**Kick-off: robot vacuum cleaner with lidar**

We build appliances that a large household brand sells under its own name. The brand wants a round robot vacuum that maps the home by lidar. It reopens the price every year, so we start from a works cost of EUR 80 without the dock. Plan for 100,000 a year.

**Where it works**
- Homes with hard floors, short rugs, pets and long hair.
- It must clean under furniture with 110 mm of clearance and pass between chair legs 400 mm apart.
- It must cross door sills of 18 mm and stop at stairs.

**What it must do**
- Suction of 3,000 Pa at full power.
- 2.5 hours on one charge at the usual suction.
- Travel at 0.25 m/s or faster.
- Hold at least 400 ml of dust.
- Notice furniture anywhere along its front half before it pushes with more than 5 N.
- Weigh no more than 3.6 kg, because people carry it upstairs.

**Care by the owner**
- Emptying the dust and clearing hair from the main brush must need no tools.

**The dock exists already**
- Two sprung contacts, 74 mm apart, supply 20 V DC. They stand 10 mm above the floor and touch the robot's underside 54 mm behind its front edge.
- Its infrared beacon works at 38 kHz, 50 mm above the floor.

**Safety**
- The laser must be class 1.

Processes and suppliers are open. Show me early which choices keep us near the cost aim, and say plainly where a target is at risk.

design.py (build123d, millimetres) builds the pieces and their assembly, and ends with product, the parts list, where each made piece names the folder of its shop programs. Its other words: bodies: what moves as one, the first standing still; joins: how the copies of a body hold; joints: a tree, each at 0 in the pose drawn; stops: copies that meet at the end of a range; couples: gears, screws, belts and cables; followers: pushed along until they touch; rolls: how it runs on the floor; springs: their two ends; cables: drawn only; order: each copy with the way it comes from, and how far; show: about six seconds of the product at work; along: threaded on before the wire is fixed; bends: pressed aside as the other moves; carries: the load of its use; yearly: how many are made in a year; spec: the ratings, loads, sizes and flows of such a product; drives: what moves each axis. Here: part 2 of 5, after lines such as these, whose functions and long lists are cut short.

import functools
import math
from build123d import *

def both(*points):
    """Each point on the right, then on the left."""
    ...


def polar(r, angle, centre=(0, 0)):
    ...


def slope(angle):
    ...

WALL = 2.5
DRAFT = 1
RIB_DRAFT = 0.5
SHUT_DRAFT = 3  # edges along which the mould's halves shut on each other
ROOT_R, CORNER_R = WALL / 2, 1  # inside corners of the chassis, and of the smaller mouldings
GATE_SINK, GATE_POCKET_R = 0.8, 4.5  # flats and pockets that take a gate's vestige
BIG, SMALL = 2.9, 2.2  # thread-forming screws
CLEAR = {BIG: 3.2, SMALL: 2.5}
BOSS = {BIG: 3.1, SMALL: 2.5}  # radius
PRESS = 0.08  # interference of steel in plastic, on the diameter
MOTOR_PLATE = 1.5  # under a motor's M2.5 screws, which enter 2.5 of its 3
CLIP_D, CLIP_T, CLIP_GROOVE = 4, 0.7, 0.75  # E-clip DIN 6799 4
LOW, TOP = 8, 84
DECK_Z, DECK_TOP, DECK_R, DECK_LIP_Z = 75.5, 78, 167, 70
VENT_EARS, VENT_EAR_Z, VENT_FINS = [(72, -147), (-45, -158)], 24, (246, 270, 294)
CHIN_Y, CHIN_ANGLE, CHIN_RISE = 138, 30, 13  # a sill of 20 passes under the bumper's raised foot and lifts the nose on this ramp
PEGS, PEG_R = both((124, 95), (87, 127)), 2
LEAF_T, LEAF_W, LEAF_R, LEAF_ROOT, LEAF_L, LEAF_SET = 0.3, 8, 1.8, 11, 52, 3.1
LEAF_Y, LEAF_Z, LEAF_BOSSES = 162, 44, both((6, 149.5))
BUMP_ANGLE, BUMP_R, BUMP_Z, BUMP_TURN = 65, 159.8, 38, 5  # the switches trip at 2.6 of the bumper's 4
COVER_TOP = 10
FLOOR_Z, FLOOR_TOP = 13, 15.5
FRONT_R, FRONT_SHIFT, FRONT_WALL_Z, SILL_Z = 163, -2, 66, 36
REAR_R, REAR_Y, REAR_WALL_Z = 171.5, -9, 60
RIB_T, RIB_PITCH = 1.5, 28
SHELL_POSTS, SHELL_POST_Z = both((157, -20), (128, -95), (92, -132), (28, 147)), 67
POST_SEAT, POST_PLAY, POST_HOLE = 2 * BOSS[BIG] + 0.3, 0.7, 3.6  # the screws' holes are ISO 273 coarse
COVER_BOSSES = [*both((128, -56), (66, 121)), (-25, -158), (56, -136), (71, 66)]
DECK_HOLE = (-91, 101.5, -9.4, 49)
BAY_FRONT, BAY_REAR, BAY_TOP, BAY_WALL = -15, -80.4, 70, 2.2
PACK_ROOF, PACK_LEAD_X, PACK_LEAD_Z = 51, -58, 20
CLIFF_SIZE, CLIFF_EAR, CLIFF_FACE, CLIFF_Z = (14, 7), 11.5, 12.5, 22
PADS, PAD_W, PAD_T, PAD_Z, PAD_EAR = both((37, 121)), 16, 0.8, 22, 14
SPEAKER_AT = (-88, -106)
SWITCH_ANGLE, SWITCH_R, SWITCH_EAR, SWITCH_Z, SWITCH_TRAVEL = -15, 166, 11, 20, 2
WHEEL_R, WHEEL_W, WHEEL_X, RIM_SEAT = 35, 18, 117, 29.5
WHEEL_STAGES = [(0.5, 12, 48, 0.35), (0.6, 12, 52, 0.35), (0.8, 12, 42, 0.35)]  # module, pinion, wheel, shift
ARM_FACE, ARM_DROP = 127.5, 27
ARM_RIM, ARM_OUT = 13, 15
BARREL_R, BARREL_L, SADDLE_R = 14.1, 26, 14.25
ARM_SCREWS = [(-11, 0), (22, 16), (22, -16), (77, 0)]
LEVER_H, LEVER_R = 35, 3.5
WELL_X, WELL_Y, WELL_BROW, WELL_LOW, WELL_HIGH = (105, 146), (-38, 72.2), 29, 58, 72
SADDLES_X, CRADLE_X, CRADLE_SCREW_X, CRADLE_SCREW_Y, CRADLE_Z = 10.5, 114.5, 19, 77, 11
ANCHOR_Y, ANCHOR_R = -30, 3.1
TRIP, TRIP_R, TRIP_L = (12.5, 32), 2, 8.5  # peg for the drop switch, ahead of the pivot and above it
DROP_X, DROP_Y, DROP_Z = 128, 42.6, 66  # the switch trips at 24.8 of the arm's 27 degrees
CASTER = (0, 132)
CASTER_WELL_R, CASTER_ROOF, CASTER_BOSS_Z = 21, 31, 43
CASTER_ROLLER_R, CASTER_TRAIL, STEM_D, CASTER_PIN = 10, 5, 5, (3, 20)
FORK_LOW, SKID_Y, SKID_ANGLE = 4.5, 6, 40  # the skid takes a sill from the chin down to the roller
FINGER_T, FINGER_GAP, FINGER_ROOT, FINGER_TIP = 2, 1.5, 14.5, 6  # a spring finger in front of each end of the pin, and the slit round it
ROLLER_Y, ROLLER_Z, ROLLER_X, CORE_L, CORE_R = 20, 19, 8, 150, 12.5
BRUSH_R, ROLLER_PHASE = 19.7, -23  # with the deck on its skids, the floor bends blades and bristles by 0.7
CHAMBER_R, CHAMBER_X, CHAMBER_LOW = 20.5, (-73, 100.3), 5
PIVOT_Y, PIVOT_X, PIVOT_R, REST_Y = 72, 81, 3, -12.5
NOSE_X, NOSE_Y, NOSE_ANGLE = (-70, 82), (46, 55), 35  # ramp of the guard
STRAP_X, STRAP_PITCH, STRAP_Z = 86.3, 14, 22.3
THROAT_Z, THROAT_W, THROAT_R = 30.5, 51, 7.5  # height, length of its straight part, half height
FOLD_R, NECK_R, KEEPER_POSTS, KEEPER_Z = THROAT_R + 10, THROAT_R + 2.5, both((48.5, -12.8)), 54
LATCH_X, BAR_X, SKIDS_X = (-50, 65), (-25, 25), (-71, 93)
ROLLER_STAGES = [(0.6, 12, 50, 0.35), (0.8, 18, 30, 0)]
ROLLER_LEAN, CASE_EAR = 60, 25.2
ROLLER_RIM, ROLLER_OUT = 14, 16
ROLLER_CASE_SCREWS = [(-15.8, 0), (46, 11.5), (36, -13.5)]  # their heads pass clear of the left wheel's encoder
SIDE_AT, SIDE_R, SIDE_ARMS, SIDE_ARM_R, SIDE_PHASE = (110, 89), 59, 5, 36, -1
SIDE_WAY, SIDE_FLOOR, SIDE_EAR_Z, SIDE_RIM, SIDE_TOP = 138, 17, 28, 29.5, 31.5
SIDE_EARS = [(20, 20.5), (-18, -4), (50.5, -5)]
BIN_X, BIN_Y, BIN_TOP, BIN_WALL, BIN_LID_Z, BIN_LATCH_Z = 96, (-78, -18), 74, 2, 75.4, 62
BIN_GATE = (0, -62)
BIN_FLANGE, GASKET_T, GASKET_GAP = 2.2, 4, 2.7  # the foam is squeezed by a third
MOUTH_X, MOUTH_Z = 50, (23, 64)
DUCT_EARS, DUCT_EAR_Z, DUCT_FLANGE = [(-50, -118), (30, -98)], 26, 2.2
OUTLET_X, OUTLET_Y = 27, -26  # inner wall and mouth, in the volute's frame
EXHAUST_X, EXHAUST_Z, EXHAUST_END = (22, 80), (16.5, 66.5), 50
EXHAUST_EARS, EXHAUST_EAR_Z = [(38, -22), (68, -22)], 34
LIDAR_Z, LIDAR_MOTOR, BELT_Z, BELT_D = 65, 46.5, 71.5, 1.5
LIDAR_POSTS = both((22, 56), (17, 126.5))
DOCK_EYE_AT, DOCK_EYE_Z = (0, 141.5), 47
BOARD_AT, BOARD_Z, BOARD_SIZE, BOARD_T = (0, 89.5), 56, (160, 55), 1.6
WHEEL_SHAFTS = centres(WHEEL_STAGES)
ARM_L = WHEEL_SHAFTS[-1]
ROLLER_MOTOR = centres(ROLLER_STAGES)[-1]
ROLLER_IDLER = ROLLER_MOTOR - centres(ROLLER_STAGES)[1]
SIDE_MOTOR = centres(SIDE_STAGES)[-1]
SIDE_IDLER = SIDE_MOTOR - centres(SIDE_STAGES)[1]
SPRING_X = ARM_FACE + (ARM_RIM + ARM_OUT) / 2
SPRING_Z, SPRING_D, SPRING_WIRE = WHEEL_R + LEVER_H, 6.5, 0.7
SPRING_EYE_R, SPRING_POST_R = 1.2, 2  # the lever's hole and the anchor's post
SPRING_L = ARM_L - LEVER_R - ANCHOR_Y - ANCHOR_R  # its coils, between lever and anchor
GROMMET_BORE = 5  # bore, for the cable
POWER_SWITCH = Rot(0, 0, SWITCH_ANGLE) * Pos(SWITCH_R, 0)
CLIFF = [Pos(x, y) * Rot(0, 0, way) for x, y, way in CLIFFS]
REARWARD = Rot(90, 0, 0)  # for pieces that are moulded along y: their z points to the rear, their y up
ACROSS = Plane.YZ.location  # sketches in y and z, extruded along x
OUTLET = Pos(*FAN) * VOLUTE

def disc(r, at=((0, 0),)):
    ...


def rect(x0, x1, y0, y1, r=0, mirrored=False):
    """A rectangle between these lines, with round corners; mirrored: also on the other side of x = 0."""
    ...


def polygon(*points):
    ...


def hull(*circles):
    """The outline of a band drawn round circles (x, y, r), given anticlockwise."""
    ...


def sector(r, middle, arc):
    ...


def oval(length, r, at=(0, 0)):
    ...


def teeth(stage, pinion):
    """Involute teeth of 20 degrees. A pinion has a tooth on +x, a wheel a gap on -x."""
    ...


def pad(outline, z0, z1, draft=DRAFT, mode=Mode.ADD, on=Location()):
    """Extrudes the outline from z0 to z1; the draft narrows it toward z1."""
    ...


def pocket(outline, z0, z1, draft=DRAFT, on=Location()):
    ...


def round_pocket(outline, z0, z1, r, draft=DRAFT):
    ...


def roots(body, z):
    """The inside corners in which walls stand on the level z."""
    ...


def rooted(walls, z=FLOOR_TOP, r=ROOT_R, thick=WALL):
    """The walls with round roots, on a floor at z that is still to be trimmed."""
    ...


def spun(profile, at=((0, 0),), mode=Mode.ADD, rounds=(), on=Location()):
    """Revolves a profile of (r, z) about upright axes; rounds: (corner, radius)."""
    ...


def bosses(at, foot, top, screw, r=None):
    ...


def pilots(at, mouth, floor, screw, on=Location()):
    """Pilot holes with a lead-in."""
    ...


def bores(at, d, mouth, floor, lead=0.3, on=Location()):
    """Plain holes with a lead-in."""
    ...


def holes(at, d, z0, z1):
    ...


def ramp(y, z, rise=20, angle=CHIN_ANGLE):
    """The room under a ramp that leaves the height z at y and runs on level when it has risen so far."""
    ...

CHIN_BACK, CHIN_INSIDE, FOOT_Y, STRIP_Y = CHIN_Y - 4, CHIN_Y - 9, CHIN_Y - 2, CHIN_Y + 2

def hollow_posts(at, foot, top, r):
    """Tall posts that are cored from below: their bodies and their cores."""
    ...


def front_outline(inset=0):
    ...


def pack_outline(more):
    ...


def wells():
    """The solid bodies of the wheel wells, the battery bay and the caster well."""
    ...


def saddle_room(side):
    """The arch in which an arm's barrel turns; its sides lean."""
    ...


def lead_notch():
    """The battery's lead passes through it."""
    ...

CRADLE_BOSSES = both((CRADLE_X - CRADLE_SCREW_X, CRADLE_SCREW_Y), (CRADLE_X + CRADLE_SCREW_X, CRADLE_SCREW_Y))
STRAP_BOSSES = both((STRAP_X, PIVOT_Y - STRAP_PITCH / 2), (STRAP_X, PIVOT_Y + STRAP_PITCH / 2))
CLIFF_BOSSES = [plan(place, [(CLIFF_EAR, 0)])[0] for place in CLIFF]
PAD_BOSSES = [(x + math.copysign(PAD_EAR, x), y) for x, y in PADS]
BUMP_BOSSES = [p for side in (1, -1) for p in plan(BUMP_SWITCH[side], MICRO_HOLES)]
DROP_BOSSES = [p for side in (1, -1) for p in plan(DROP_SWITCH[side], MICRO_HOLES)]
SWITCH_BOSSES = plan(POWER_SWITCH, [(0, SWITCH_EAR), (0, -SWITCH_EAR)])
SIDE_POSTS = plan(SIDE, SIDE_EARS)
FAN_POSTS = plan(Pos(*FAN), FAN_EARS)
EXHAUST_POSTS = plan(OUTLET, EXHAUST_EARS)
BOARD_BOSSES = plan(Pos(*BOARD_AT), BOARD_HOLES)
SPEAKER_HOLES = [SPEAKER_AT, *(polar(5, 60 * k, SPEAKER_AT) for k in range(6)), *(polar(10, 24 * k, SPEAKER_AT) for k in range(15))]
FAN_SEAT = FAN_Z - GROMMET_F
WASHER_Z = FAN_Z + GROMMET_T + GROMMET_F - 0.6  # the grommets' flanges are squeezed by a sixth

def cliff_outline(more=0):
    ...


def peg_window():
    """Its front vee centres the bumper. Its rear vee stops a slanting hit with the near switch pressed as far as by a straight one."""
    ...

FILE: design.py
def make_chassis():
    (x0, x1), (y0, y1) = WELL_X, WELL_Y
    with BuildPart() as chassis:
        add(rooted(wells()))
        with BuildPart():  # walls round the bin
            with BuildPart(mode=Mode.PRIVATE) as bay:
                pad(rect(-x0, x0, BAY_REAR - BAY_WALL - 0.3, BAY_FRONT + 0.15, 6), FLOOR_TOP, BAY_TOP, RIB_DRAFT)
                pocket(rect(-x0 + 2.05, x0 - 2.05, BAY_REAR - 0.4, BAY_FRONT - BAY_WALL + 0.35, 4), BAY_TOP, FLOOR_TOP, RIB_DRAFT)
            add(rooted(bay.part))
            pad(rect(MOUTH_X, MOUTH_X + 11, BAY_REAR - 5.1, BAY_REAR - 0.6, mirrored=True), FLOOR_TOP, BAY_TOP, RIB_DRAFT)  # they back the duct's flange against its gasket
            pocket(rect(-MOUTH_X - 7.2, MOUTH_X + 7.2, BIN_Y[0] - GASKET_GAP - DUCT_FLANGE, BAY_REAR + 4), BAY_TOP, FLOOR_TOP)
            pocket(rect(-MOUTH_X - 3.6, MOUTH_X + 3.6, BAY_REAR - 8, BAY_REAR + 3), BAY_TOP, FLOOR_TOP, RIB_DRAFT)
            neck, half = NECK_R, THROAT_W / 2
            with BuildSketch(Plane.XZ):  # for the throat's boot
                add(oval(THROAT_W, neck, (0, THROAT_Z)))
                add(polygon((-half - neck, THROAT_Z), (half + neck, THROAT_Z), (half + neck + 0.7, BAY_TOP), (-half - neck - 0.7, BAY_TOP)))
            extrude(amount=25, mode=Mode.SUBTRACT)
        with BuildSketch(Plane.XY.offset(FLOOR_Z)):  # the floor's outline
            add(disc(REAR_R) & rect(-200, 200, -200, REAR_Y))
            add(front_outline())
        extrude(amount=TOP, mode=Mode.INTERSECT)

        # walls round the edge
        with BuildPart():
            pad(front_outline(0.4), FLOOR_TOP, FRONT_WALL_Z, RIB_DRAFT)
            with BuildPart(mode=Mode.SUBTRACT) as room:
                pad(front_outline(2.1), FRONT_WALL_Z, FLOOR_TOP, RIB_DRAFT)
                add(ramp(CHIN_INSIDE, LOW), mode=Mode.SUBTRACT)  # the floor rises over the chin
                fillet(room.faces().filter_by(GeomType.CONE).edges().filter_by(lambda edge: edge.bounding_box().max.Z < SILL_Z), ROOT_R)
            pad(rect(-200, 200, y1 - 1, 200), FLOOR_TOP, FRONT_WALL_Z, RIB_DRAFT, Mode.INTERSECT)
            for angle, arc in ((BUMP_ANGLE, 11), (180 - BUMP_ANGLE, 11), (27, 24), (153, 24)):  # for the switches
                pocket(sector(200, angle, arc) - disc(100), FRONT_WALL_Z, SILL_Z, RIB_DRAFT)
            pocket(rect(-14.4, 14.4, 100, 200), FRONT_WALL_Z, LEAF_Z + 2, RIB_DRAFT)  # these keep the dock receiver and the leaves from turning
            pocket(rect(-LEAF_TAB[1] - 0.15, LEAF_TAB[1] + 0.15, 100, 200), LEAF_Z + 2, LEAF_Z - 1, RIB_DRAFT)
        with BuildPart():
            pad(disc(REAR_R - 0.4), FLOOR_TOP, REAR_WALL_Z, RIB_DRAFT)
            round_pocket(disc(REAR_R - 2.1), REAR_WALL_Z, FLOOR_TOP, ROOT_R, RIB_DRAFT)
            pad(rect(86, 200, -200, -60, mirrored=True), FLOOR_TOP, REAR_WALL_Z, RIB_DRAFT, Mode.INTERSECT)
        for y in (-34, -62):  # guides for the bin
            pad(rect(BIN_X - 0.7, x0 - 1, y - 0.8, y + 0.8, mirrored=True), FLOOR_TOP, 32, RIB_DRAFT)
        for y in (BIN_Y[0] + 0.6, BIN_Y[1] - 0.6):
            pad(rect(74, 75.6, y, BAY_REAR - 1 if y < -50 else BAY_FRONT - 1, mirrored=True), FLOOR_TOP, 32, RIB_DRAFT)

        # ribs behind the bin: low under the fan, high beside it
        with BuildPart():
            for x in range(-4 * RIB_PITCH, 5 * RIB_PITCH, RIB_PITCH):
                pad(rect(x - RIB_T / 2, x + RIB_T / 2, -200, BAY_REAR - 4), FLOOR_TOP, FLOOR_TOP + (16 if x > 50 or x < -100 else 4.5), RIB_DRAFT)
            for y, end in ((BAY_REAR - RIB_PITCH, 200), (BAY_REAR - 2.5 * RIB_PITCH, 0)):
                pad(rect(-200, end, y - RIB_T / 2, y + RIB_T / 2), FLOOR_TOP, FLOOR_TOP + 4.5, RIB_DRAFT)
            pad(disc(REAR_R - 1.4) & rect(-200, 200, VENT_EARS[1][1] + 4, 0), FLOOR_TOP, REAR_WALL_Z, DRAFT, Mode.INTERSECT)
            pocket(disc(15, [SPEAKER_AT]), REAR_WALL_Z, FLOOR_TOP, RIB_DRAFT)
            for place in CLIFF[4:]:  # room for the rear cliff sensors
                pocket(rect(-9, 16, -6, 6).moved(place), REAR_WALL_Z, FLOOR_TOP, RIB_DRAFT)
            pocket(rect(EXHAUST_X[0] - 1, EXHAUST_X[1] + 1, -60, OUTLET_Y).moved(OUTLET), REAR_WALL_Z, FLOOR_TOP, RIB_DRAFT)

        # wells, open below
        add(wells())
        round_pocket(rect(x0, x1, y0, y1, 3.8, True), FLOOR_Z, WELL_LOW, ROOT_R)
        round_pocket(rect(x0, ARM_FACE + 4.5 - WALL, y0, WELL_BROW, 3.8, True), FLOOR_Z, WELL_HIGH, ROOT_R)
        round_pocket(pack_outline(1), FLOOR_Z, PACK_ROOF - WALL, ROOT_R)
        round_pocket(disc(CASTER_WELL_R, [CASTER]), FLOOR_Z, CASTER_ROOF, ROOT_R)
        rib = CRADLE_X + SADDLES_X
        pad(rect(rib - 1.3, rib + 2.2, ARM_L - 17.5, y1 + 0.5, mirrored=True), WELL_LOW, WHEEL_R - 2, RIB_DRAFT)  # outer saddle
        pad(rect(ARM_FACE + 8, x1, -1, 1, mirrored=True), WELL_LOW, WHEEL_R + 20.35)  # the arm's upper stop
        add([saddle_room(1), saddle_room(-1), lead_notch()], mode=Mode.SUBTRACT)
        slot_end = ARM_L - (WELL_LOW + 2 - WHEEL_R) * slope(ARM_DROP) - LEVER_R / math.cos(math.radians(ARM_DROP))
        roof, slot_front = WELL_LOW + 2, ARM_L + TRIP[0] + TRIP_R + 0.7
        pocket(rect(SPRING_X - 1.7, SPRING_X + 1.7, slot_end - 0.05, slot_front, mirrored=True), WELL_LOW - ROOT_R, roof, 0)  # its rear end is the lower stop
        pocket(rect(SPRING_X - TRIP_L - 1.7, SPRING_X, slot_front - 2 * TRIP_R - 1.4, slot_front, mirrored=True), WELL_LOW - ROOT_R, roof, 0)  # the peg passes on its way in
        anchors, shoulder = both((SPRING_X, ANCHOR_Y)), SPRING_Z - 0.6  # a spring's hook lies between the shoulder and the top frame
        spun([(0, roof), (ANCHOR_R + 0.12, roof), (ANCHOR_R - 0.05, shoulder), (SPRING_POST_R, shoulder), (SPRING_POST_R - 0.1, DECK_Z - 0.8), (1.4, DECK_Z - 0.3), (0, DECK_Z - 0.3)], anchors)
        pocket(disc(1.6, anchors), WELL_LOW, shoulder - 2)
        pad(rect(SPRING_X - 4.7, SPRING_X - 3.3, -20, 10, mirrored=True), roof, roof + 6)  # fence that keeps the leads off the spring
        bosses([CASTER], CASTER_ROOF + WALL, CASTER_BOSS_Z, BIG, 4.4)
        bores([CASTER], STEM_D + 0.2, CASTER_ROOF, CASTER_BOSS_Z, 0.5)

        # hollow posts
        body, core = hollow_posts(SHELL_POSTS, FLOOR_Z, SHELL_POST_Z + 1.5, 5)
        add(body)
        pocket(core, FLOOR_Z, SHELL_POST_Z - 2)
        bores(SHELL_POSTS[:2], POST_SEAT, SHELL_POST_Z + 1.5, SHELL_POST_Z, 0.5)  # the right post locates the top frame,
        pocket(oval(POST_PLAY, POST_SEAT / 2, SHELL_POSTS[1]), SHELL_POST_Z + 1.5, SHELL_POST_Z, 0)  # a slot in the left one clocks it,
        bores(SHELL_POSTS[2:], POST_SEAT + POST_PLAY, SHELL_POST_Z + 1.5, SHELL_POST_Z, 0.5)  # and the others have room for the shrinkage's scatter
        holes(SHELL_POSTS, POST_HOLE, SHELL_POST_Z - 2, SHELL_POST_Z)
        for at, foot, top, r in (
            (LIDAR_POSTS[:2], FLOOR_Z, LIDAR_Z, 3.6), (LIDAR_POSTS[2:], CASTER_ROOF, LIDAR_Z, 3.3), (FAN_POSTS, FLOOR_Z, FAN_SEAT, 4.5),
            (BUMP_BOSSES, FLOOR_Z, BUMP_Z, 2.7), (KEEPER_POSTS, FLOOR_Z, KEEPER_Z, 2.7), (EXHAUST_POSTS, FLOOR_Z, EXHAUST_EAR_Z - 1, 2.7),
        ):
            body, core = hollow_posts(at, foot, top, r)
            add(body)
            pocket(core, foot, top - (6 if r > 4 else 10))
        pad(disc(GROMMET_BORE / 2, FAN_POSTS), FAN_SEAT, WASHER_Z, RIB_DRAFT)
        pilots(FAN_POSTS, WASHER_Z, WASHER_Z - 7, SMALL)
        pilots(LIDAR_POSTS, LIDAR_Z, LIDAR_Z - 8.5, BIG)
        pilots(BUMP_BOSSES, BUMP_Z, BUMP_Z - 7.4, SMALL)
        pilots(KEEPER_POSTS, KEEPER_Z, KEEPER_Z - 7, SMALL)
        pilots(EXHAUST_POSTS, EXHAUST_EAR_Z - 1, EXHAUST_EAR_Z - 8, SMALL)

        # bosses for screws from above: places, foot, top, screw, depth
        for at, foot, top, screw, deep in (
            (SIDE_POSTS, FLOOR_TOP, SIDE_EAR_Z, BIG, 8.5),
            (CLIFF_BOSSES + PAD_BOSSES, FLOOR_TOP, CLIFF_Z, SMALL, 7),
            (STRAP_BOSSES, FLOOR_TOP, STRAP_Z, SMALL, 7),
            (SWITCH_BOSSES, FLOOR_TOP, SWITCH_Z, SMALL, 6),
            (DUCT_EARS, FLOOR_TOP, DUCT_EAR_Z - 1, SMALL, 7),
            (VENT_EARS, FLOOR_TOP, VENT_EAR_Z + 2, SMALL, 7),
            (BOARD_BOSSES, PACK_ROOF, BOARD_Z, SMALL, 6),
            (DROP_BOSSES, roof, DROP_Z, SMALL, 7.1),
            (LEAF_BOSSES, CASTER_ROOF + WALL, LEAF_Z, SMALL, 7),
            ([DOCK_EYE_AT], CASTER_ROOF + WALL, DOCK_EYE_Z, SMALL, 7),
        ):
            bosses(at, foot, top, screw)
            pilots(at, top, top - deep, screw)
        bosses(COVER_BOSSES + CRADLE_BOSSES, FLOOR_TOP, FLOOR_Z + 10.5, BIG)
        pilots(COVER_BOSSES + CRADLE_BOSSES, FLOOR_Z, FLOOR_Z + 9, BIG)

        # saddles of the brush deck's pivots
        pad(rect(STRAP_X - 2.6, STRAP_X + 2.2, PIVOT_Y - 5.6, PIVOT_Y + 5.6, mirrored=True), FLOOR_TOP, STRAP_Z - 0.2)
        seat = PIVOT_R + 0.15
        notch = disc(seat, [(PIVOT_Y, ROLLER_Z)]) + polygon((PIVOT_Y - seat, ROLLER_Z), (PIVOT_Y + seat, ROLLER_Z), (PIVOT_Y + seat + 0.2, STRAP_Z), (PIVOT_Y - seat - 0.2, STRAP_Z))
        for side in (1, -1):
            pocket(notch, side * (STRAP_X - 3), side * (STRAP_X + 3), 0, Plane.YZ.location)

        # seat for the loudspeaker
        spun([(12, FLOOR_TOP), (15.6, FLOOR_TOP), (15.5, FLOOR_TOP + 3.5), (14.2, FLOOR_TOP + 3.5), (14.1, FLOOR_TOP + 1), (12, FLOOR_TOP + 1)], [SPEAKER_AT])

        # openings in the floor
        with BuildSketch() as openings:
            add(rect(*DECK_HOLE, 2))
            add(rect(-THROAT_W / 2 - FOLD_R + 3, THROAT_W / 2 + FOLD_R - 3, BAY_FRONT + 0.2, 0))  # the boot's fold
            add(disc(8.3, [SIDE_AT]))
            add(disc(1.5, SPEAKER_HOLES))
            add([rect(x - PAD_W / 2 - 0.3, x + PAD_W / 2 + 0.3, y - PAD_W / 2 - 0.3, y + PAD_W / 2 + 0.3) for x, y in PADS])
            add([peg_window().moved(Pos(*at)) for at in PEGS])
            add(rect(-2.8, 12, -7.8, 7.8).moved(POWER_SWITCH))
        pocket(openings.sketch, FLOOR_Z, FLOOR_TOP + ROOT_R, 0)
        pocket(disc(GATE_POCKET_R, [BIN_GATE]), FLOOR_TOP, FLOOR_TOP - GATE_SINK)  # under the bin's gate
        for place in CLIFF:
            pocket(cliff_outline(0.2), FLOOR_Z, FLOOR_TOP + 2.5, 0, place)
        add(ramp(CHIN_BACK, LOW), mode=Mode.SUBTRACT)
    return chassis.part


def make_bottom_cover():
    with BuildPart() as cover:
        with BuildSketch() as outline:
            add(disc(REAR_R + 0.8) & rect(-200, 200, -200, REAR_Y))
            add(front_outline())
            with BuildSketch(mode=Mode.SUBTRACT):
                add(rect(*DECK_HOLE, 2))
                add(rect(NOSE_X[0] - 1.5, NOSE_X[1] + 1.5, ROLLER_Y, NOSE_Y[1] + 2, 2))
                add(rect(WELL_X[0] + 1.5, WELL_X[1] + 0.5, WELL_Y[0] + 6, 49, 4, True))
                add(disc(CASTER_WELL_R, [CASTER]))
                add(disc(12, [SIDE_AT]))
                add(disc(3.4, CRADLE_BOSSES))
                add(disc(1.5, SPEAKER_HOLES))
                add([cliff_outline(0.3).moved(place) for place in CLIFF])
                add([rect(x - PAD_W / 2 - 0.5, x + PAD_W / 2 + 0.5, y - PAD_W / 2 - 0.5, y + PAD_W / 2 + 0.5, 0.5) for x, y in PADS])
                add(rect(-2.8, 12, -7.8, 7.8).moved(POWER_SWITCH))
        pad(outline.sketch, LOW, COVER_TOP, 0)
        with BuildPart():  # the chin, which bears on the chassis
            pad(outline.sketch, COVER_TOP, SILL_Z, 0)
            add(ramp(CHIN_BACK, LOW), mode=Mode.INTERSECT)
        spun([(0, COVER_TOP), (5.2, COVER_TOP), (4.8, FLOOR_Z), (0, FLOOR_Z)], COVER_BOSSES)  # cups for the screws' heads
        pocket(disc(3.3, COVER_BOSSES), LOW, FLOOR_Z - 2, 3)
        holes(COVER_BOSSES, CLEAR[BIG], LOW, FLOOR_Z)
        with BuildPart():  # rim and ribs that bear on the chassis
            spun([(REAR_R - 2.2, COVER_TOP), (REAR_R - 0.8, COVER_TOP), (REAR_R - 0.9, FLOOR_Z), (REAR_R - 2.1, FLOOR_Z)])
            pad(rect(-200, 200, -200, -56), COVER_TOP, FLOOR_Z, 0, Mode.INTERSECT)
        for y, half in ((62, 30), (-20, 95), (-46, 150), (-80, 140), (-122, 110), (-148, 75)):
            pad(rect(-half, half, y - 0.6, y + 0.6), COVER_TOP, FLOOR_Z)
        spun([(CASTER_WELL_R, COVER_TOP), (CASTER_WELL_R + 1.3, COVER_TOP), (CASTER_WELL_R + 1.2, FLOOR_Z), (CASTER_WELL_R, FLOOR_Z)], [CASTER])
        add(ramp(CHIN_Y, LOW), mode=Mode.SUBTRACT)
    return cover.part


def bent_strip(thickness, radius, path, width):
    """Sheet bent along a path of (x, z) that follows its underside, from y = -width / 2 to width / 2."""
    ways = [(Vector(b) - Vector(a)).normalized() for a, b in zip(path, path[1:])]
    ups = [Vector(-w.Y, w.X) for w in ways]
    other = [Vector(p) + (a + b) * (thickness / (1 + a.dot(b))) for p, a, b in zip(path, ups[:1] + ups, ups + ups[-1:])]
    with BuildSketch() as section:
        add(polygon(*path, *(tuple(p)[:2] for p in other[::-1])))
        for k in range(1, len(path) - 1):
            rising = ways[k - 1].cross(ways[k]).Z > 0
            fillet(section.vertices().sort_by_distance(Vector(path[k]))[0], radius + thickness * rising)
            fillet(section.vertices().sort_by_distance(other[k])[0], radius + thickness * (not rising))
    return pad(section.sketch, -width / 2, width / 2, 0, on=Plane.XZ.location)


PAD_PATH = [(-PAD_W / 2, 9), (-PAD_W / 2, 0), (PAD_W / 2, 0), (PAD_W / 2, PAD_Z - LOW), (PAD_EAR + 4, PAD_Z - LOW)]


def make_charge_pad():
    with BuildPart() as contact:
        bent_strip(PAD_T, PAD_T, PAD_PATH, PAD_W)
        holes([(PAD_EAR, 0)], CLEAR[SMALL], 10, 20)
    return contact.part


LEAF_TAB = (1.5, 10.5, LEAF_Y - LEAF_BOSSES[0][1] + 4)  # from x, to x, length
LEAF_RISE = (LEAF_L - LEAF_ROOT - 2) * slope(LEAF_SET)


def make_right_leaf():
    """Lies as it is blanked: x along the leaf, y up, z toward the chassis."""
    x0, x1, reach = LEAF_TAB
    top = LEAF_W + 2
    with BuildPart() as leaf:
        bent_strip(LEAF_T, LEAF_R, [(x0, 0), (LEAF_ROOT + 2, 0), (LEAF_L, -LEAF_RISE)], LEAF_W)
        with BuildPart(mode=Mode.PRIVATE) as tab:
            bent_strip(LEAF_T, LEAF_R, [(0, 0), (top - LEAF_W / 2 + LEAF_T, 0), (top - LEAF_W / 2 + LEAF_T, reach)], x1 - x0)
        add(tab.part.moved(Pos((x0 + x1) / 2, 0) * Rot(0, 0, 90)))
        pocket(disc(CLEAR[SMALL] / 2, [(LEAF_BOSSES[0][0], reach - 4)]), -top, 0, 0, Plane.XZ.location)
    return leaf.part


def make_left_leaf():
    with BuildPart() as leaf:
        add(mirror(make_right_leaf(), Plane.YZ, Mode.PRIVATE))
    return leaf.part


def make_pivot_strap():
    with BuildPart() as strap:
        pad(oval(STRAP_PITCH, 2.8), 0, 1, 0)
        holes(both((STRAP_PITCH / 2, 0)), CLEAR[SMALL], 0, 1)
    return strap.part


# ---------------------------------------------------------------- wheels and caster
# An arm's z points outward from the face of its case, its x from the pivot to the axle.

PIN_D, PIN_SEAT, PIN_FLOOR = 2, 2.04, 0.9  # the gears' pins lie captive between blind holes
LOWER_MESH, UPPER_MESH = (2.7, 7.7), (8.2, 12.2)  # the two planes of a gear train


def recess(outer, inner, mouth, floor):
    """Cores a gear between its hub and its rim."""
    spun([(inner, mouth), (outer, mouth), (outer - 0.3, floor), (inner + 0.3, floor)], mode=Mode.SUBTRACT)


def root_r(stage):
    return stage[0] * (stage[2] / 2 - 1.25 - stage[3])


def motor_holes(at, face, inside):
    """For a motor's M2.5 screws; their heads are sunk from the inside."""
    holes(at, 2.8, face, inside)
    holes(at, 5.4, inside, face + math.copysign(MOTOR_PLATE, inside - face))


def double_gear(wheel_stage, wheel_z, pinion_stage, pinion_z):
    """A wheel with the next stage's pinion on it; it turns on a pin."""
    # in all gear cases, pins, journals and teeth run in silicone grease
    low, high = min(*wheel_z, *pinion_z), max(*wheel_z, *pinion_z)
    free, other = wheel_z if wheel_z[0] < pinion_z[0] else wheel_z[::-1]
    with BuildPart() as gear:
        pad(teeth(wheel_stage, False), *wheel_z, 0)
        pad(teeth(pinion_stage, True), *pinion_z, 0)
        recess(root_r(wheel_stage) - 1.5, 2.6, free, other + math.copysign(1.8, free - other))
        if pinion_stage[0] * pinion_stage[1] > 12:
            far = high if free == low else low
            recess(pinion_stage[0] * (pinion_stage[1] / 2 - 1.25) - 1.5, 2.4, far, far + math.copysign(4, free - far))
        bores([(0, 0)], PIN_D + 0.1, low, high, 0.2)
    return gear.part


def make_first_gear():
    return double_gear(WHEEL_STAGES[0], (LOWER_MESH[0], LOWER_MESH[1] - 0.5), WHEEL_STAGES[1], (LOWER_MESH[1] - 0.5, UPPER_MESH[1] + 0.1))


def make_second_gear():
    return double_gear(WHEEL_STAGES[1], (UPPER_MESH[0], UPPER_MESH[1] + 0.1), WHEEL_STAGES[2], (LOWER_MESH[0], UPPER_MESH[0]))


AXLE_HEX, AXLE_D, AXLE_SEAT_D, AXLE_TIP_D = 7, 6, 5, 4
WHEEL_Z = WHEEL_X - ARM_FACE  # the wheel's middle
HUB_Z = (WHEEL_Z - 5.5, WHEEL_Z + 4)


def hexagon(flats):
    with BuildSketch() as sketch:
        RegularPolygon(flats / 2, 6, major_radius=False)
    return sketch.sketch


def make_axle_gear():
    with BuildPart() as gear:
        pad(teeth(WHEEL_STAGES[2], False), LOWER_MESH[0] - 0.3, LOWER_MESH[1], 0)
        recess(root_r(WHEEL_STAGES[2]) - 1.8, 6.2, LOWER_MESH[1], LOWER_MESH[0] + 2)
        pocket(hexagon(AXLE_HEX - PRESS), LOWER_MESH[0] - 0.3, LOWER_MESH[1], 0)
    return gear.part


AXLE_COLLAR, AXLE_GROOVE = (2.2, LOWER_MESH[1]), (HUB_Z[0] - 0.1 - CLIP_GROOVE, HUB_Z[0] - 0.1)
AXLE_END = (HUB_Z[0] - 2.5, ARM_OUT - 0.5)


def axle_profile(collar_r):
    seat, journal, tip = AXLE_SEAT_D / 2, AXLE_D / 2 - 0.02, AXLE_TIP_D / 2 - 0.05
    return [(0, AXLE_END[0]), (seat - 0.4, AXLE_END[0]), (seat, AXLE_END[0] + 0.4), (seat, HUB_Z[1]), (journal, HUB_Z[1] + 0.3), (journal, AXLE_COLLAR[0]), (collar_r, AXLE_COLLAR[0]),
            (collar_r, AXLE_COLLAR[1]), (tip, AXLE_COLLAR[1]), (tip, AXLE_END[1] - 0.4), (tip - 0.4, AXLE_END[1]), (0, AXLE_END[1])]


def make_axle():
    with BuildPart() as axle:
        spun(axle_profile(AXLE_D / 2))
        pad(hexagon(AXLE_HEX), *AXLE_COLLAR, 0)
        pocket(disc(AXLE_D) - disc(CLIP_D / 2), *AXLE_GROOVE, 0)
    return axle.part


def arm_outline(inset=0):
    return hull((0, 0, 15.2 - inset), (WHEEL_SHAFTS[2], 0, 19 - inset), (ARM_L, 0, 20.3 - inset), (WHEEL_SHAFTS[2], 0, 19 - inset))


def make_arm_case():
    pins = [(x, 0) for x in WHEEL_SHAFTS[1:3]]
    with BuildPart() as case:
        pad(arm_outline(), ARM_RIM, 0)
        pad(disc(2.6, ARM_SCREWS), ARM_RIM, 0)
        round_pocket(arm_outline(1.8), ARM_RIM, 2, CORNER_R)
        with BuildPart():
            bosses(ARM_SCREWS, 2, ARM_RIM, SMALL, 2.3)
            pad(arm_outline(0.9), ARM_RIM, 0, DRAFT, Mode.INTERSECT)
        pilots(ARM_SCREWS, ARM_RIM, ARM_RIM - 8, SMALL)
        pad(disc(BARREL_R), 0, -BARREL_L, RIB_DRAFT)  # holds the motor and is the arm's pivot
        round_pocket(disc(12.55), -BARREL_L, 0, 0.8, RIB_DRAFT)  # as round as the can's edge
        holes([(0, 0)], 7.6, 0, 2)
        motor_holes([(0, 8.5), (0, -8.5)], 0, 2)  # 370 motor
        pad(disc(2.6, pins), 2, LOWER_MESH[0] - 0.2)
        bores(pins, PIN_SEAT, LOWER_MESH[0] - 0.2, PIN_FLOOR, 0.2)
        pad(disc(7, [(ARM_L, 0)]), 0, -5.3)
        bores([(ARM_L, 0)], 10 - PRESS, 2, -4)  # bush 6 x 10 x 6
        holes([(ARM_L, 0)], AXLE_D + 0.6, -5.3, -4)
    return case.part


def arm_cover(side):
    pins, trip = [(x, 0) for x in WHEEL_SHAFTS[1:3]], (-TRIP[0], -side * TRIP[1])
    with BuildPart() as cover:
        with BuildSketch() as outline:
            add(arm_outline())
            add(disc(2.6, ARM_SCREWS))
            add(hull(*[(0, 0, LEVER_R), (*trip, TRIP_R + 0.3), (0, -side * LEVER_H, LEVER_R)][::side]))  # lever for the spring and the drop switch
            add(disc(SPRING_EYE_R, [(0, -side * LEVER_H)]), mode=Mode.SUBTRACT)
        pad(outline.sketch, ARM_RIM, ARM_OUT, 0)
        pad(disc(TRIP_R, [trip]), ARM_RIM, ARM_RIM - TRIP_L)
        pad(disc(2.6, pins), ARM_RIM, UPPER_MESH[1] + 0.3)
        pad(disc(2.6, pins), ARM_OUT, ARM_OUT + 1.4)
        bores(pins, PIN_SEAT, UPPER_MESH[1] + 0.3, ARM_OUT + 0.1, 0.2)
        pad(disc(4, [(ARM_L, 0)]), ARM_RIM, LOWER_MESH[1] + 0.2)
        pad(disc(4, [(ARM_L, 0)]), ARM_OUT, ARM_OUT + 1.4)
        bores([(ARM_L, 0)], AXLE_TIP_D + 0.1, LOWER_MESH[1] + 0.2, ARM_OUT)
        spun([(2.4, ARM_OUT), (4, ARM_OUT), (3.9, ARM_OUT + 2.8), (2.5, ARM_OUT + 2.8)])  # bears on the well's wall
        holes(ARM_SCREWS, CLEAR[SMALL], ARM_RIM, ARM_OUT)
    return cover.part


def make_right_arm_cover():
    return arm_cover(1)


def make_left_arm_cover():
    return arm_cover(-1)


def make_cradle():
    """Closes an arm's saddles from below."""
    ears = both((CRADLE_SCREW_X, CRADLE_SCREW_Y))
    with BuildPart() as cradle:
        with BuildSketch() as outline:
            add(rect(-SADDLES_X - 1.5, SADDLES_X + 1.5, ARM_L - 11.5, CRADLE_SCREW_Y - 3))
            add(rect(-CRADLE_SCREW_X, CRADLE_SCREW_X, CRADLE_SCREW_Y - 8, CRADLE_SCREW_Y - 2))
            add([hull((x, y, 3.6), (x, y - 4.4, 3.6)) for x, y in ears])
        pad(outline.sketch, CRADLE_Z, FLOOR_Z, 0)
        pad(rect(SADDLES_X - 1.2, SADDLES_X + 1.2, ARM_L - 11.5, ARM_L + 13.5, mirrored=True), FLOOR_Z, WHEEL_R - 9, RIB_DRAFT)
        pad(rect(-SADDLES_X, SADDLES_X, ARM_L - 0.8, ARM_L + 0.8), FLOOR_Z, WHEEL_R - SADDLE_R - 1, RIB_DRAFT)
        fillet(cradle.edges().filter_by(lambda edge: edge.is_interior and abs(edge.center().X) < SADDLES_X), CORNER_R)
        pocket(disc(SADDLE_R, [(ARM_L, WHEEL_R)]), -20, 20, 0, Plane.YZ.location)
        holes(ears, CLEAR[BIG], CRADLE_Z, FLOOR_Z)
    return cradle.part


def make_arm_spring():
    with BuildPart() as spring:
        pad(disc(SPRING_D / 2) - disc(SPRING_D / 2 - SPRING_WIRE), 0, SPRING_L, 0)
    return spring.part


SPOKES = 6


def tyre_keys(mode):
    """Ribs on the rim, which keep the tyre from turning and from sliding off."""
    for k in range(SPOKES):
        pad(rect(RIM_SEAT - 1, RIM_SEAT + 0.8, -4.5, 4.5).moved(Rot(0, 0, k * 360 / SPOKES)), -1, 1, 0, mode)


def make_wheel():
    half, (hub0, hub1), inner = WHEEL_W / 2, (z - WHEEL_Z for z in HUB_Z), RIM_SEAT - 2
    with BuildPart() as wheel:
        spun([(0, hub0), (4.8, hub0), (4.9, -1), (inner, -1), (inner + 0.15, -half), (RIM_SEAT - 0.12, -half), (RIM_SEAT, 0), (RIM_SEAT - 0.12, half), (inner + 0.15, half), (inner, 1), (4.9, 1), (4.8, hub1), (0, hub1)])
        for k in range(SPOKES):
            pad(rect(4, inner + 1, -0.65, 0.65).moved(Rot(0, 0, k * 360 / SPOKES)), 1, hub1 - 0.3)
        tyre_keys(Mode.ADD)
        seat = (AXLE_SEAT_D - PRESS) / 2
        spun([(0, hub1), (seat + 0.4, hub1), (seat, hub1 - 1.8), (seat, hub0), (0, hub0)], mode=Mode.SUBTRACT)
    return wheel.part


def make_tyre():
    half, lugs, bed, seat = WHEEL_W / 2, 18, WHEEL_R - 2.8, RIM_SEAT
    with BuildPart() as tyre:
        spun([(seat - 0.12, -half), (bed, -half), (WHEEL_R, 1.3 - half), (WHEEL_R, half - 1.3), (bed, half), (seat - 0.12, half), (seat, 0)])
        for row in (1, -1):  # two staggered rows of lugs
            with BuildSketch() as gaps:
                with PolarLocations(WHEEL_R + 0.6, lugs, row * 90 / lugs):
                    Rectangle(6, 4.4)
            pocket(gaps.sketch, 0, row * half, 0)
        tyre_keys(Mode.SUBTRACT)
    return tyre.part


FORK_TOP, FORK_BOSS, FORK_CHEEK = 26, CASTER_ROOF - 1.1, 7.5
SEAT_END, FINGER_Y = CASTER_PIN[1] / 2 + 0.2, CASTER_PIN[0] / 2 - CASTER_TRAIL


def fork_pocket(more=0):
    return rect(-FORK_CHEEK - more, FORK_CHEEK + more, -CASTER_TRAIL - CASTER_ROLLER_R - 0.8 - more, -CASTER_TRAIL + CASTER_ROLLER_R + 0.8 + more, 1 + more)


def finger_room(more=0):
    side = SEAT_END + FINGER_GAP + more
    return rect(-side, side, 0.3 - CASTER_TRAIL - more, FINGER_Y + FINGER_T + FINGER_GAP + more, 0.5 + more)


def fork_slot():
    """The roller's pin snaps into it from below, between a ridge and a spring finger; the roller pulls out by hand to be cleared of hair."""
    r, z = CASTER_PIN[0] / 2, CASTER_ROLLER_R
    flank = [(r - 0.22, z - 0.7), (r - 0.22, z - 1.2), (r + 0.3, z - 3), (r + 0.4, FORK_LOW)]
    section = disc(r + 0.02, [(0, z)]) + polygon(*flank, *((-y, z) for y, z in flank[::-1]))
    return pad(section.moved(Pos(-CASTER_TRAIL, 0)), -SEAT_END, SEAT_END, 0, Mode.PRIVATE, ACROSS)


def make_caster_fork():
    r, roof, ends = CASTER_WELL_R - 1.2, 2 * CASTER_ROLLER_R + 1, CASTER_PIN[1] / 2 + 1.9
    with BuildPart() as fork:
        spun([(0, FORK_LOW), (r - 0.3, FORK_LOW), (r, FORK_TOP), (0, FORK_TOP)], rounds=[(1, 4)])
        add(ramp(SKID_Y, FORK_LOW, angle=SKID_ANGLE), mode=Mode.SUBTRACT)
        with BuildPart(mode=Mode.SUBTRACT):
            spun([(0, FORK_LOW + 1.8), (r - 2, FORK_LOW + 1.8), (r - 1.7, FORK_TOP), (0, FORK_TOP)], rounds=[(1, 2.2)])
            add(ramp(SKID_Y - 2.8, FORK_LOW, angle=SKID_ANGLE), mode=Mode.SUBTRACT)
            pocket(fork_pocket(1.9), FORK_LOW, roof + 2)
            pocket(rect(-3, 3, -r, -10), FORK_LOW, roof + 2)
            pocket(rect(-ends, ends, -CASTER_TRAIL - 3.2, -CASTER_TRAIL + 3.2, 1), FORK_LOW, CASTER_ROLLER_R + 3.5)
            pocket(finger_room(1.9), FORK_LOW, FINGER_ROOT + 1.8)
        pocket(fork_pocket(), FORK_LOW, roof)
        add(fork_slot(), mode=Mode.SUBTRACT)
        pocket(finger_room(), FORK_LOW, FINGER_ROOT, RIB_DRAFT)
        pad(rect(FORK_CHEEK, SEAT_END, FINGER_Y, FINGER_Y + FINGER_T, mirrored=True), FINGER_ROOT, FINGER_TIP, RIB_DRAFT)
        chamfer(fork.edges().filter_by(Axis.X).filter_by_position(Axis.Z, FINGER_TIP - 0.01, FINGER_TIP + 0.01).group_by(Axis.Y)[0], 0.8)
        bosses([(0, 0)], roof + 2, FORK_BOSS, BIG, 4.4)
        bores([(0, 0)], STEM_D - PRESS, FORK_BOSS, roof + 1.5)
    return fork.part


CASTER_HUB_SIDE = FORK_CHEEK - 0.6
CASTER_RIM_SIDE = CASTER_HUB_SIDE - 0.5  # it stands back from the hub, and takes the gate


def make_caster_roller():
    half, rim, r = CASTER_HUB_SIDE, CASTER_RIM_SIDE, CASTER_ROLLER_R
    with BuildPart() as roller:
        with BuildSketch(Plane.XZ):
            with BuildLine():
                ThreePointArc((r - 1.4, -rim), (r, 0), (r - 1.4, rim))
                Polyline((r - 1.4, rim), (r - 2.8, rim), (r - 3, 1), (3.3, 1), (3.2, half), (1.9, half), (1.6, half - 0.3), (1.6, 0.3 - half), (1.9, -half), (3.2, -half), (3.3, -1), (r - 3, -1), (r - 2.8, -rim), (r - 1.4, -rim))
            make_face()
        revolve(axis=Axis.Z)
    return roller.part


STEM_FOOT, STEM_TOP, STEM_GROOVE = FORK_BOSS - 6.5, CASTER_BOSS_Z + 2.7, (CASTER_BOSS_Z + 0.1, CASTER_BOSS_Z + 0.1 + CLIP_GROOVE)
STEM_PROFILE = [(0, STEM_FOOT), (2.1, STEM_FOOT), (STEM_D / 2, STEM_FOOT + 0.4), (STEM_D / 2, FORK_BOSS), (4.2, FORK_BOSS), (4.2, CASTER_ROOF), (STEM_D / 2, CASTER_ROOF), (STEM_D / 2, STEM_TOP - 0.4), (2.1, STEM_TOP), (0, STEM_TOP)]


def make_caster_stem():
    # its shank and collar run in silicone grease
    with BuildPart() as stem:
        spun(STEM_PROFILE)
        pocket(disc(STEM_D) - disc(CLIP_D / 2), *STEM_GROOVE, 0)
    return stem.part


# ---------------------------------------------------------------- brush deck and roller

CHAMBER_OUT = CHAMBER_R + WALL
SPOUT_Y = -8
CAP_X = ROLLER_X + CORE_L / 2 + 3


def arch(r, foot_r, low=CHAMBER_LOW):
    """The chamber's section in y and z: a half circle over drafted walls."""
    with BuildSketch() as section:
        with BuildLine():
            CenterArc((ROLLER_Y, ROLLER_Z), r, 0, 180)
            Polyline((ROLLER_Y - r, ROLLER_Z), (ROLLER_Y - foot_r, low), (ROLLER_Y + foot_r, low), (ROLLER_Y + r, ROLLER_Z))
        make_face()
    return section.sketch


@functools.cache
def chamber_room():
    with BuildPart() as room:
        pad(hull((ROLLER_Y, ROLLER_Z, CHAMBER_R), (ROLLER_Y, -ROLLER_Z, CHAMBER_R + 2 * ROLLER_Z * slope(DRAFT))), *CHAMBER_X, 0, on=ACROSS)
        pad(rect(CHAMBER_X[0] + 1.9, CHAMBER_X[1] - 1.9, -20, 60), CHAMBER_LOW, 45, RIB_DRAFT, Mode.INTERSECT)
        ends = room.faces().sort_by(Axis.X)
        fillet((ends[0].edges() + ends[-1].edges()).filter_by(lambda edge: edge.center().Z > CHAMBER_LOW + 1), CORNER_R)
    return room.part

def make_brush_deck():
    x0, x1 = CHAMBER_X
    ears = [(ROLLER_Y + way * CASE_EAR, ROLLER_Z) for way in (1, -1)]
    with BuildPart() as deck:
        pad(arch(CHAMBER_OUT, CHAMBER_OUT - 0.25), x0, x1 + 1, 0, on=ACROSS)
        pocket(polygon((x1, CHAMBER_LOW), (x1 + 0.2, ROLLER_Z), (x1, 45), (x1 + 2, 45), (x1 + 2, CHAMBER_LOW)), -60, 20, 0, Plane.XZ.location)
        pad(oval(THROAT_W, THROAT_R + 1.8, (0, THROAT_Z)), -ROLLER_Y + 3, -SPOUT_Y, RIB_DRAFT, on=REARWARD)  # throat
        fillet(deck.edges().filter_by(lambda edge: edge.is_interior and abs(edge.center().X) < THROAT_W), CORNER_R)
        for y, z in ears:
            pad(hull((y, z, 3.1), (y + math.copysign(2, ROLLER_Y - y), z, 3.1)), x0, x0 + 10, 0, on=ACROSS)
        # arms with pivot pins, rests, and ledges for the guard's latches
        front, low = ROLLER_Y + CHAMBER_R, FLOOR_TOP + 1.5
        with BuildSketch() as arms:
            add(rect(PIVOT_X - 1.5, PIVOT_X + 2.3, front, PIVOT_Y + 3.5))
            add(rect(-PIVOT_X - 2.3, -PIVOT_X + 1.5, front + 12, PIVOT_Y + 3.5))
            add(rect(-PIVOT_X - 2.3, x0 + 15, front + 12, front + 15.8))
            add(rect(x0 + 11.2, x0 + 15, front, front + 15.8))
        pad(arms.sketch, ROLLER_Z, low)
        pad(arms.sketch, ROLLER_Z, ROLLER_Z + 6)
        for side in (1, -1):
            pad(disc(PIVOT_R, [(PIVOT_Y, ROLLER_Z)]), side * PIVOT_X, side * (STRAP_X + 2), 0, on=ACROSS)
        for x in (x0 + 14, x1 - 14):
            pad(rect(x - 1.5, x + 1.5, REST_Y, ROLLER_Y - CHAMBER_R), ROLLER_Z, ROLLER_Z + 4)  # it hangs by these when the robot is lifted
        for x in LATCH_X:
            pad(rect(x - 6, x + 6, ROLLER_Y - CHAMBER_OUT - 1, ROLLER_Y + CHAMBER_OUT + 1), ROLLER_Z, ROLLER_Z - 3, 15)
        add(chamber_room(), mode=Mode.SUBTRACT)
        pocket(oval(THROAT_W, THROAT_R, (0, THROAT_Z)), -SPOUT_Y, -ROLLER_Y, RIB_DRAFT, REARWARD)
        bores([(ROLLER_Y, ROLLER_Z)], 25.2, x0, x0 + 3, on=ACROSS)
        pilots(ears, x0, x0 + 8.5, BIG, ACROSS)
    return deck.part


GUARD_Z = 3
LATCH_Y, LATCH_Z = CHAMBER_OUT + 1.2, ROLLER_Z + 0.7  # from the roller's axis; the barb's crest


def latch_lane(x, way, inner, outer, high):
    """A latch, and the window under its barb, narrow upward."""
    return pad(rect(x - 5.3, x + 5.3, ROLLER_Y + way * (LATCH_Y - inner), ROLLER_Y + way * (LATCH_Y + outer)), GUARD_Z, high, SHUT_DRAFT, Mode.PRIVATE)


def latch_windows():
    return [latch_lane(x, way, 2.6, 1, LATCH_Z) for x in LATCH_X for way in (1, -1)]


def make_brush_guard():
    """Its four barbs are ramped both ways: they hold about 35 N, and a finger pulls it off one end at a time."""
    x0, x1 = CHAMBER_X
    with BuildPart() as guard:
        with BuildSketch() as outline:
            add(rect(x0, x1, ROLLER_Y - 27, ROLLER_Y + 27, 3))
            edges = [x0 + 4, *(ROLLER_X + x for x in BAR_X), CAP_X - 1]
            add([rect(a + 1, b - 1, ROLLER_Y - 14.5, ROLLER_Y + 16, 2) for a, b in zip(edges, edges[1:])], mode=Mode.SUBTRACT)
        pad(outline.sketch, GUARD_Z, CHAMBER_LOW, 0)
        add(latch_windows(), mode=Mode.SUBTRACT)
        heel, tip = NOSE_Y
        rise = (tip - heel) * slope(NOSE_ANGLE)
        pad(polygon((heel, GUARD_Z), (tip, GUARD_Z + rise), (tip, GUARD_Z + rise + 1.3), (tip - 1, GUARD_Z + rise + 1.3), (heel + 0.2, CHAMBER_LOW), (heel, CHAMBER_LOW)), *NOSE_X, 0, on=ACROSS)
        add(ramp(heel, GUARD_Z, angle=NOSE_ANGLE), mode=Mode.SUBTRACT)  # the nose reaches above the belly, and rides up on sills and rugs
        for x in SKIDS_X:  # they carry the deck on the floor
            pad(polygon((ROLLER_Y - 9, GUARD_Z), (ROLLER_Y - 2, 0), (ROLLER_Y + 2, 0), (ROLLER_Y + 9, GUARD_Z)), x - 1, x + 1, 0, on=ACROSS)
        for way in (1, -1):
            pad(rect(x0 + 2.2, CAP_X - 1, ROLLER_Y + way * (CHAMBER_R - 1.4), ROLLER_Y + way * CHAMBER_R), CHAMBER_LOW, CHAMBER_LOW + 2.5, 3)  # lips inside the chamber
            latch = [(0.02, GUARD_Z), (1.75, GUARD_Z), (1.3, LATCH_Z + 2.8), (0.2, LATCH_Z + 2.8), (-0.8, LATCH_Z + 0.5), (-0.8, LATCH_Z), (-0.13, ROLLER_Z)]
            for x in LATCH_X:
                with BuildPart():
                    pad(polygon(*((ROLLER_Y + way * (LATCH_Y + y), z) for y, z in latch)), x - 5, x + 5, 0, on=ACROSS)
                    add(latch_lane(x, way, 4, 4, LATCH_Z + 2.8), mode=Mode.INTERSECT)
            pad(rect(CAP_X + 6.2, x1 - 2.2, ROLLER_Y + way * 8, ROLLER_Y + way * 9.6), CHAMBER_LOW, 15, RIB_DRAFT)  # keeps the roller's cap in
    return guard.part


SCRAPER_L = 150
SCRAPER = [(-6, 0), (-6, -1.2), (-1.4, -1.2), (0.8, -GUARD_Z), (1.6, 0.5 - GUARD_Z), (0, 0)]


def make_scraper():
    with BuildPart() as scraper:
        pad(polygon(*SCRAPER), -SCRAPER_L / 2, SCRAPER_L / 2, 0, on=ACROSS)
    return scraper.part


def roller_case_outline(inset=0):
    return hull((0, 0, 15.3 - inset), (ROLLER_IDLER, 0, 18.2 - inset), (ROLLER_MOTOR, 0, 14 - inset), (ROLLER_IDLER, 0, 18.2 - inset))


ROLLER_EARS = [polar(CASE_EAR, ROLLER_LEAN), polar(CASE_EAR, ROLLER_LEAN + 180)]
ROLLER_MESH = (4.4, 9.4, 13.3)
SQUARE = 7


def make_roller_case():
    with BuildPart() as case:
        pad(roller_case_outline(-0.12), 0, ROLLER_RIM)
        pad(hull((*ROLLER_EARS[0], 4), (*ROLLER_EARS[1], 4)), 0, 2, 0)
        pocket(roller_case_outline(1.75), ROLLER_RIM, 2)
        bosses(ROLLER_CASE_SCREWS, 0, ROLLER_RIM, SMALL)
        pilots(ROLLER_CASE_SCREWS, ROLLER_RIM, ROLLER_RIM - 8, SMALL)
        spun([(0, -3.2), (12.1, -3.2), (12.5, -2.8), (12.5, 3), (0, 3)])  # spigot and bearing seat
        bores([(0, 0)], 21 - PRESS, 3, -2)  # 6801
        holes([(0, 0)], 18.6, -3.2, -2)
        pad(disc(2.6, [(ROLLER_IDLER, 0)]), 2, ROLLER_MESH[0] - 0.2)
        bores([(ROLLER_IDLER, 0)], PIN_SEAT, ROLLER_MESH[0] - 0.2, PIN_FLOOR, 0.2)
        holes([(ROLLER_MOTOR, 0)], 10.1, 0, 2)
        motor_holes([(ROLLER_MOTOR, 8), (ROLLER_MOTOR, -8)], 0, 2)  # 385 motor
        holes(ROLLER_EARS, CLEAR[BIG], 0, 2)
    return case.part


def make_roller_cover():
    with BuildPart() as cover:
        pad(roller_case_outline(0.1) + disc(BOSS[SMALL], ROLLER_CASE_SCREWS), ROLLER_RIM, ROLLER_OUT, 0)
        pad(disc(2.6, [(ROLLER_IDLER, 0)]), ROLLER_RIM, ROLLER_MESH[2] + 0.2)
        bores([(ROLLER_IDLER, 0)], PIN_SEAT, ROLLER_MESH[2] + 0.2, ROLLER_OUT - 1, 0.2)
        pad(disc(3.1), ROLLER_RIM, ROLLER_MESH[1] + 0.6)
        bores([(0, 0)], 3.7, ROLLER_MESH[1] + 0.6, ROLLER_RIM)
        holes(ROLLER_CASE_SCREWS, CLEAR[SMALL], ROLLER_RIM, ROLLER_OUT)
    return cover.part


def make_roller_idler():
    return double_gear(ROLLER_STAGES[0], ROLLER_MESH[1:], ROLLER_STAGES[1], ROLLER_MESH[:2])


def make_roller_gear():
    """Drives the roller through a square socket."""
    top = ROLLER_MESH[1] - 0.4
    with BuildPart() as gear:
        pad(teeth(ROLLER_STAGES[1], False), ROLLER_MESH[0], top, 0)
        spun([(0, -3.4), (5.7, -3.4), (6 + PRESS / 2, -3), (6 + PRESS / 2, 3), (7.2, 3), (7.2, ROLLER_MESH[0]), (0, ROLLER_MESH[0])])
        spun([(0, top), (1.75, top), (1.75, ROLLER_RIM - 0.8), (1.4, ROLLER_RIM - 0.4), (0, ROLLER_RIM - 0.4)])
        recess(root_r(ROLLER_STAGES[1]) - 1.8, 2.6, top, top - 2.4)
        half = SQUARE / 2 + 0.15
        pocket(rect(-half, half, -half, half).moved(Rot(0, 0, -ROLLER_PHASE)), -3.4, ROLLER_MESH[0], RIB_DRAFT)
    return gear.part


def chevron(thickness, reach=CORE_L / 2 - 1):
    """The V in which a blade runs along the roller; its ends lead, and sweep the dirt toward the throat."""
    middle = [(-reach, 4), (0, -4), (reach, 4)]
    return polygon(*((x, y - thickness / 2) for x, y in middle), *((x, y + thickness / 2) for x, y in middle[::-1]))


CORE_BORE, KEY_W, KEY_L, IDLE_PIN_DEEP = 9.6, 3, 3, 8.2


def core_bore(side):
    return spun([(0, 1), (CORE_BORE - (CORE_L / 2 - 1) * slope(RIB_DRAFT), 1), (CORE_BORE, CORE_L / 2), (0, CORE_L / 2)], mode=Mode.PRIVATE, on=Rot(0, side * 90, 0))


def make_roller_core():
    with BuildPart() as core:
        pad(disc(CORE_R), -CORE_L / 2, CORE_L / 2, 0, on=ACROSS)
        add([core_bore(1), core_bore(-1)], mode=Mode.SUBTRACT)
        for turn in (0, 180):
            with BuildPart(mode=Mode.SUBTRACT):  # groove for a blade
                pad(chevron(1.7, CORE_L / 2 - 5), 5, CORE_R + 1, 0, on=Rot(turn, 0, 0))
                pocket(disc(CORE_R - 1.2), -CORE_L / 2, CORE_L / 2, 0, ACROSS)
        pocket(rect(CORE_L / 2 - KEY_L, CORE_L / 2, -KEY_W / 2 - 0.05, KEY_W / 2 + 0.05, mirrored=True), -CORE_R, CORE_R, 0)  # for the plugs' keys
    return core.part


def clear_bars():
    """Cuts the two gaps through which the guard's bars pass."""
    for x in BAR_X:
        spun([(CORE_R + 1, x - 2), (25, x - 2), (25, x + 2), (CORE_R + 1, x + 2)], mode=Mode.SUBTRACT, on=ACROSS)


def make_roller_blade():
    with BuildPart() as blade:
        pad(chevron(1.6, CORE_L / 2 - 5.1), 5, BRUSH_R + 1, 0)
        spun([(CORE_R - 1.18, -CORE_L / 2), (BRUSH_R, -CORE_L / 2), (BRUSH_R, CORE_L / 2), (CORE_R - 1.18, CORE_L / 2)], mode=Mode.INTERSECT, on=ACROSS)
        clear_bars()
    return blade.part


def make_bristle_row():
    reach, twist, half = CORE_L / 2 - 2, 50, 6
    with BuildSketch() as section:
        with BuildLine():
            CenterArc((0, 0), CORE_R + 0.03, -half, 2 * half)
            CenterArc((0, 0), BRUSH_R, -half, 2 * half)
            for end in (-half, half):
                Line(polar(CORE_R + 0.03, end), polar(BRUSH_R, end))
        make_face()
    with BuildPart() as row:
        for way in (1, -1):
            start = section.sketch.face().moved(ACROSS * Rot(0, 0, twist / 2))
            add(Solid.extrude_linear_with_rotation(start, (0, 0, 0), (way * reach, 0, 0), -way * twist))
        clear_bars()
    return row.part


def roller_plug(driving):
    """Its z points out of the core; z = 0 is the core's end."""
    with BuildPart() as plug:
        seat = CORE_BORE + PRESS / 2
        spun([(0, 0), (seat - 2, 0), (seat - 1.9, -8), (seat - 0.5, -8), (seat - 7.5 * slope(RIB_DRAFT), -7.5), (seat, 0), (CORE_R + 0.6, 0), (CORE_R + 0.6, 2), (0, 2)])  # the flange runs 0.9 clear of the guard
        for way in (1, -1):
            pad(rect(-KEY_W / 2, KEY_W / 2, way * (seat - 0.5), way * (CORE_R - 0.2)), 0, 0.2 - KEY_L, 0)
        if driving:
            pad(rect(-SQUARE / 2, SQUARE / 2, -SQUARE / 2, SQUARE / 2, 0.6), 2, 7.2, RIB_DRAFT)
            pocket(disc(1.9), 0, 5.4)
        else:
            pad(disc(3.8), 0, -IDLE_PIN_DEEP - 1.5)
            bores([(0, 0)], 4 - PRESS, 2, -IDLE_PIN_DEEP, 1)
    return plug.part


def make_drive_plug():
    return roller_plug(True)


def make_idle_plug():
    return roller_plug(False)


def make_roller_cap():
    """Holds the idle bearing; its x and y are the deck's y and z about the roller."""
    section = lambda r: arch(r, r, CHAMBER_LOW + 0.05 + CHAMBER_R - 0.15 - r).moved(Pos(-ROLLER_Y, -ROLLER_Z))
    with BuildPart() as cap:
        pad(section(CHAMBER_R - 0.15), 0, 6)
        pocket(section(CHAMBER_R - 1.85), 6, 1.8)
        pad(disc(6.4), 0, 6)
        fillet(roots(cap, 1.8), CORNER_R)
        bores([(0, 0)], 9 - PRESS, 0, 4.5)  # 684
        holes([(0, 0)], 7, 4.5, 5)  # its floor keeps the pin in and the dust out
    return cap.part


def make_throat_boot():
    """A bellows of 30 Shore A from the deck's throat to the bin. Its neck is shut in between the bay's wall and the keeper;
    its fold, 22 long when laid out, spans the 10 to the throat at full float. z points to the rear."""
    r = THROAT_R
    outside = [(r + 2.9, 3.6, 8.6), (FOLD_R, 8.6, 14.7), (NECK_R, 14.7, 17.35), (r + 5, 17.35, 19.2)]
    inside = [(r + 1.25, 3.6, 9.4), (FOLD_R - 0.8, 9.4, 13.9), (r + 0.6, 13.9, 19.2)]
    with BuildPart() as boot:
        for radius, z0, z1 in outside:
            pad(oval(THROAT_W, radius), z0, z1, 0)
        for radius, z0, z1 in inside:
            pocket(oval(THROAT_W, radius), z0, z1, 0)
    return boot.part


def make_boot_keeper():
    """Closes the notch over the boot's neck, so that the lip stays on the bin's inlet."""
    half, wall = THROAT_W / 2 + NECK_R + 0.15, (BAY_FRONT - 2.1, BAY_FRONT - 0.1)
    x, y = KEEPER_POSTS[0]
    with BuildPart() as keeper:
        pad(rect(-half, half, *wall), KEEPER_Z, THROAT_Z + 4.5, RIB_DRAFT)
        pocket(oval(THROAT_W, NECK_R, (0, THROAT_Z)), 0, -2 * BAY_FRONT, 0, REARWARD)
        pad(rect(-x - 3, x + 3, wall[0] - 2, y + 3), KEEPER_Z, KEEPER_Z + 2, 0)
        fillet(roots(keeper, KEEPER_Z).sort_by(Axis.Y)[-1], CORNER_R)
        pad(rect(-half, half, wall[0], y) + rect(-x - 3, x + 3, wall[1] + 0.1, y + 3, 1), KEEPER_Z + 2, THROAT_Z, 0, Mode.INTERSECT)
        holes(KEEPER_POSTS, CLEAR[SMALL], KEEPER_Z, KEEPER_Z + 2)
    return keeper.part


# ---------------------------------------------------------------- side brush
# The drive's x runs from the brush to the motor; its z is the robot's.

SIDE_MESH = (19.4, 23.6, 26.8)
SIDE_SQUARE, SIDE_SQUARE_Z, SIDE_SLEEVE_Z = 5.4, 8.6, 12
SIDE_SHOULDER_Z, SIDE_SOCKET_Z = SIDE_SLEEVE_Z - 0.4, 8  # the hub seats on the gear's shoulder, and its socket's floor clears the gate on the square's end


def side_outline(inset=0):
    return hull((0, 0, 14.2 - inset), (SIDE_IDLER, 0, 16.8 - inset), (SIDE_MOTOR, 0, 13 - inset), (SIDE_IDLER, 0, 16.8 - inset))


def side_flange():
    with BuildSketch() as flange:
        add(side_outline())
        for (x, y), inner in zip(SIDE_EARS, (SIDE_IDLER, 0, SIDE_MOTOR)):
            add(hull((x, y, 3.5), (inner, 0, 6)))
    return flange.sketch
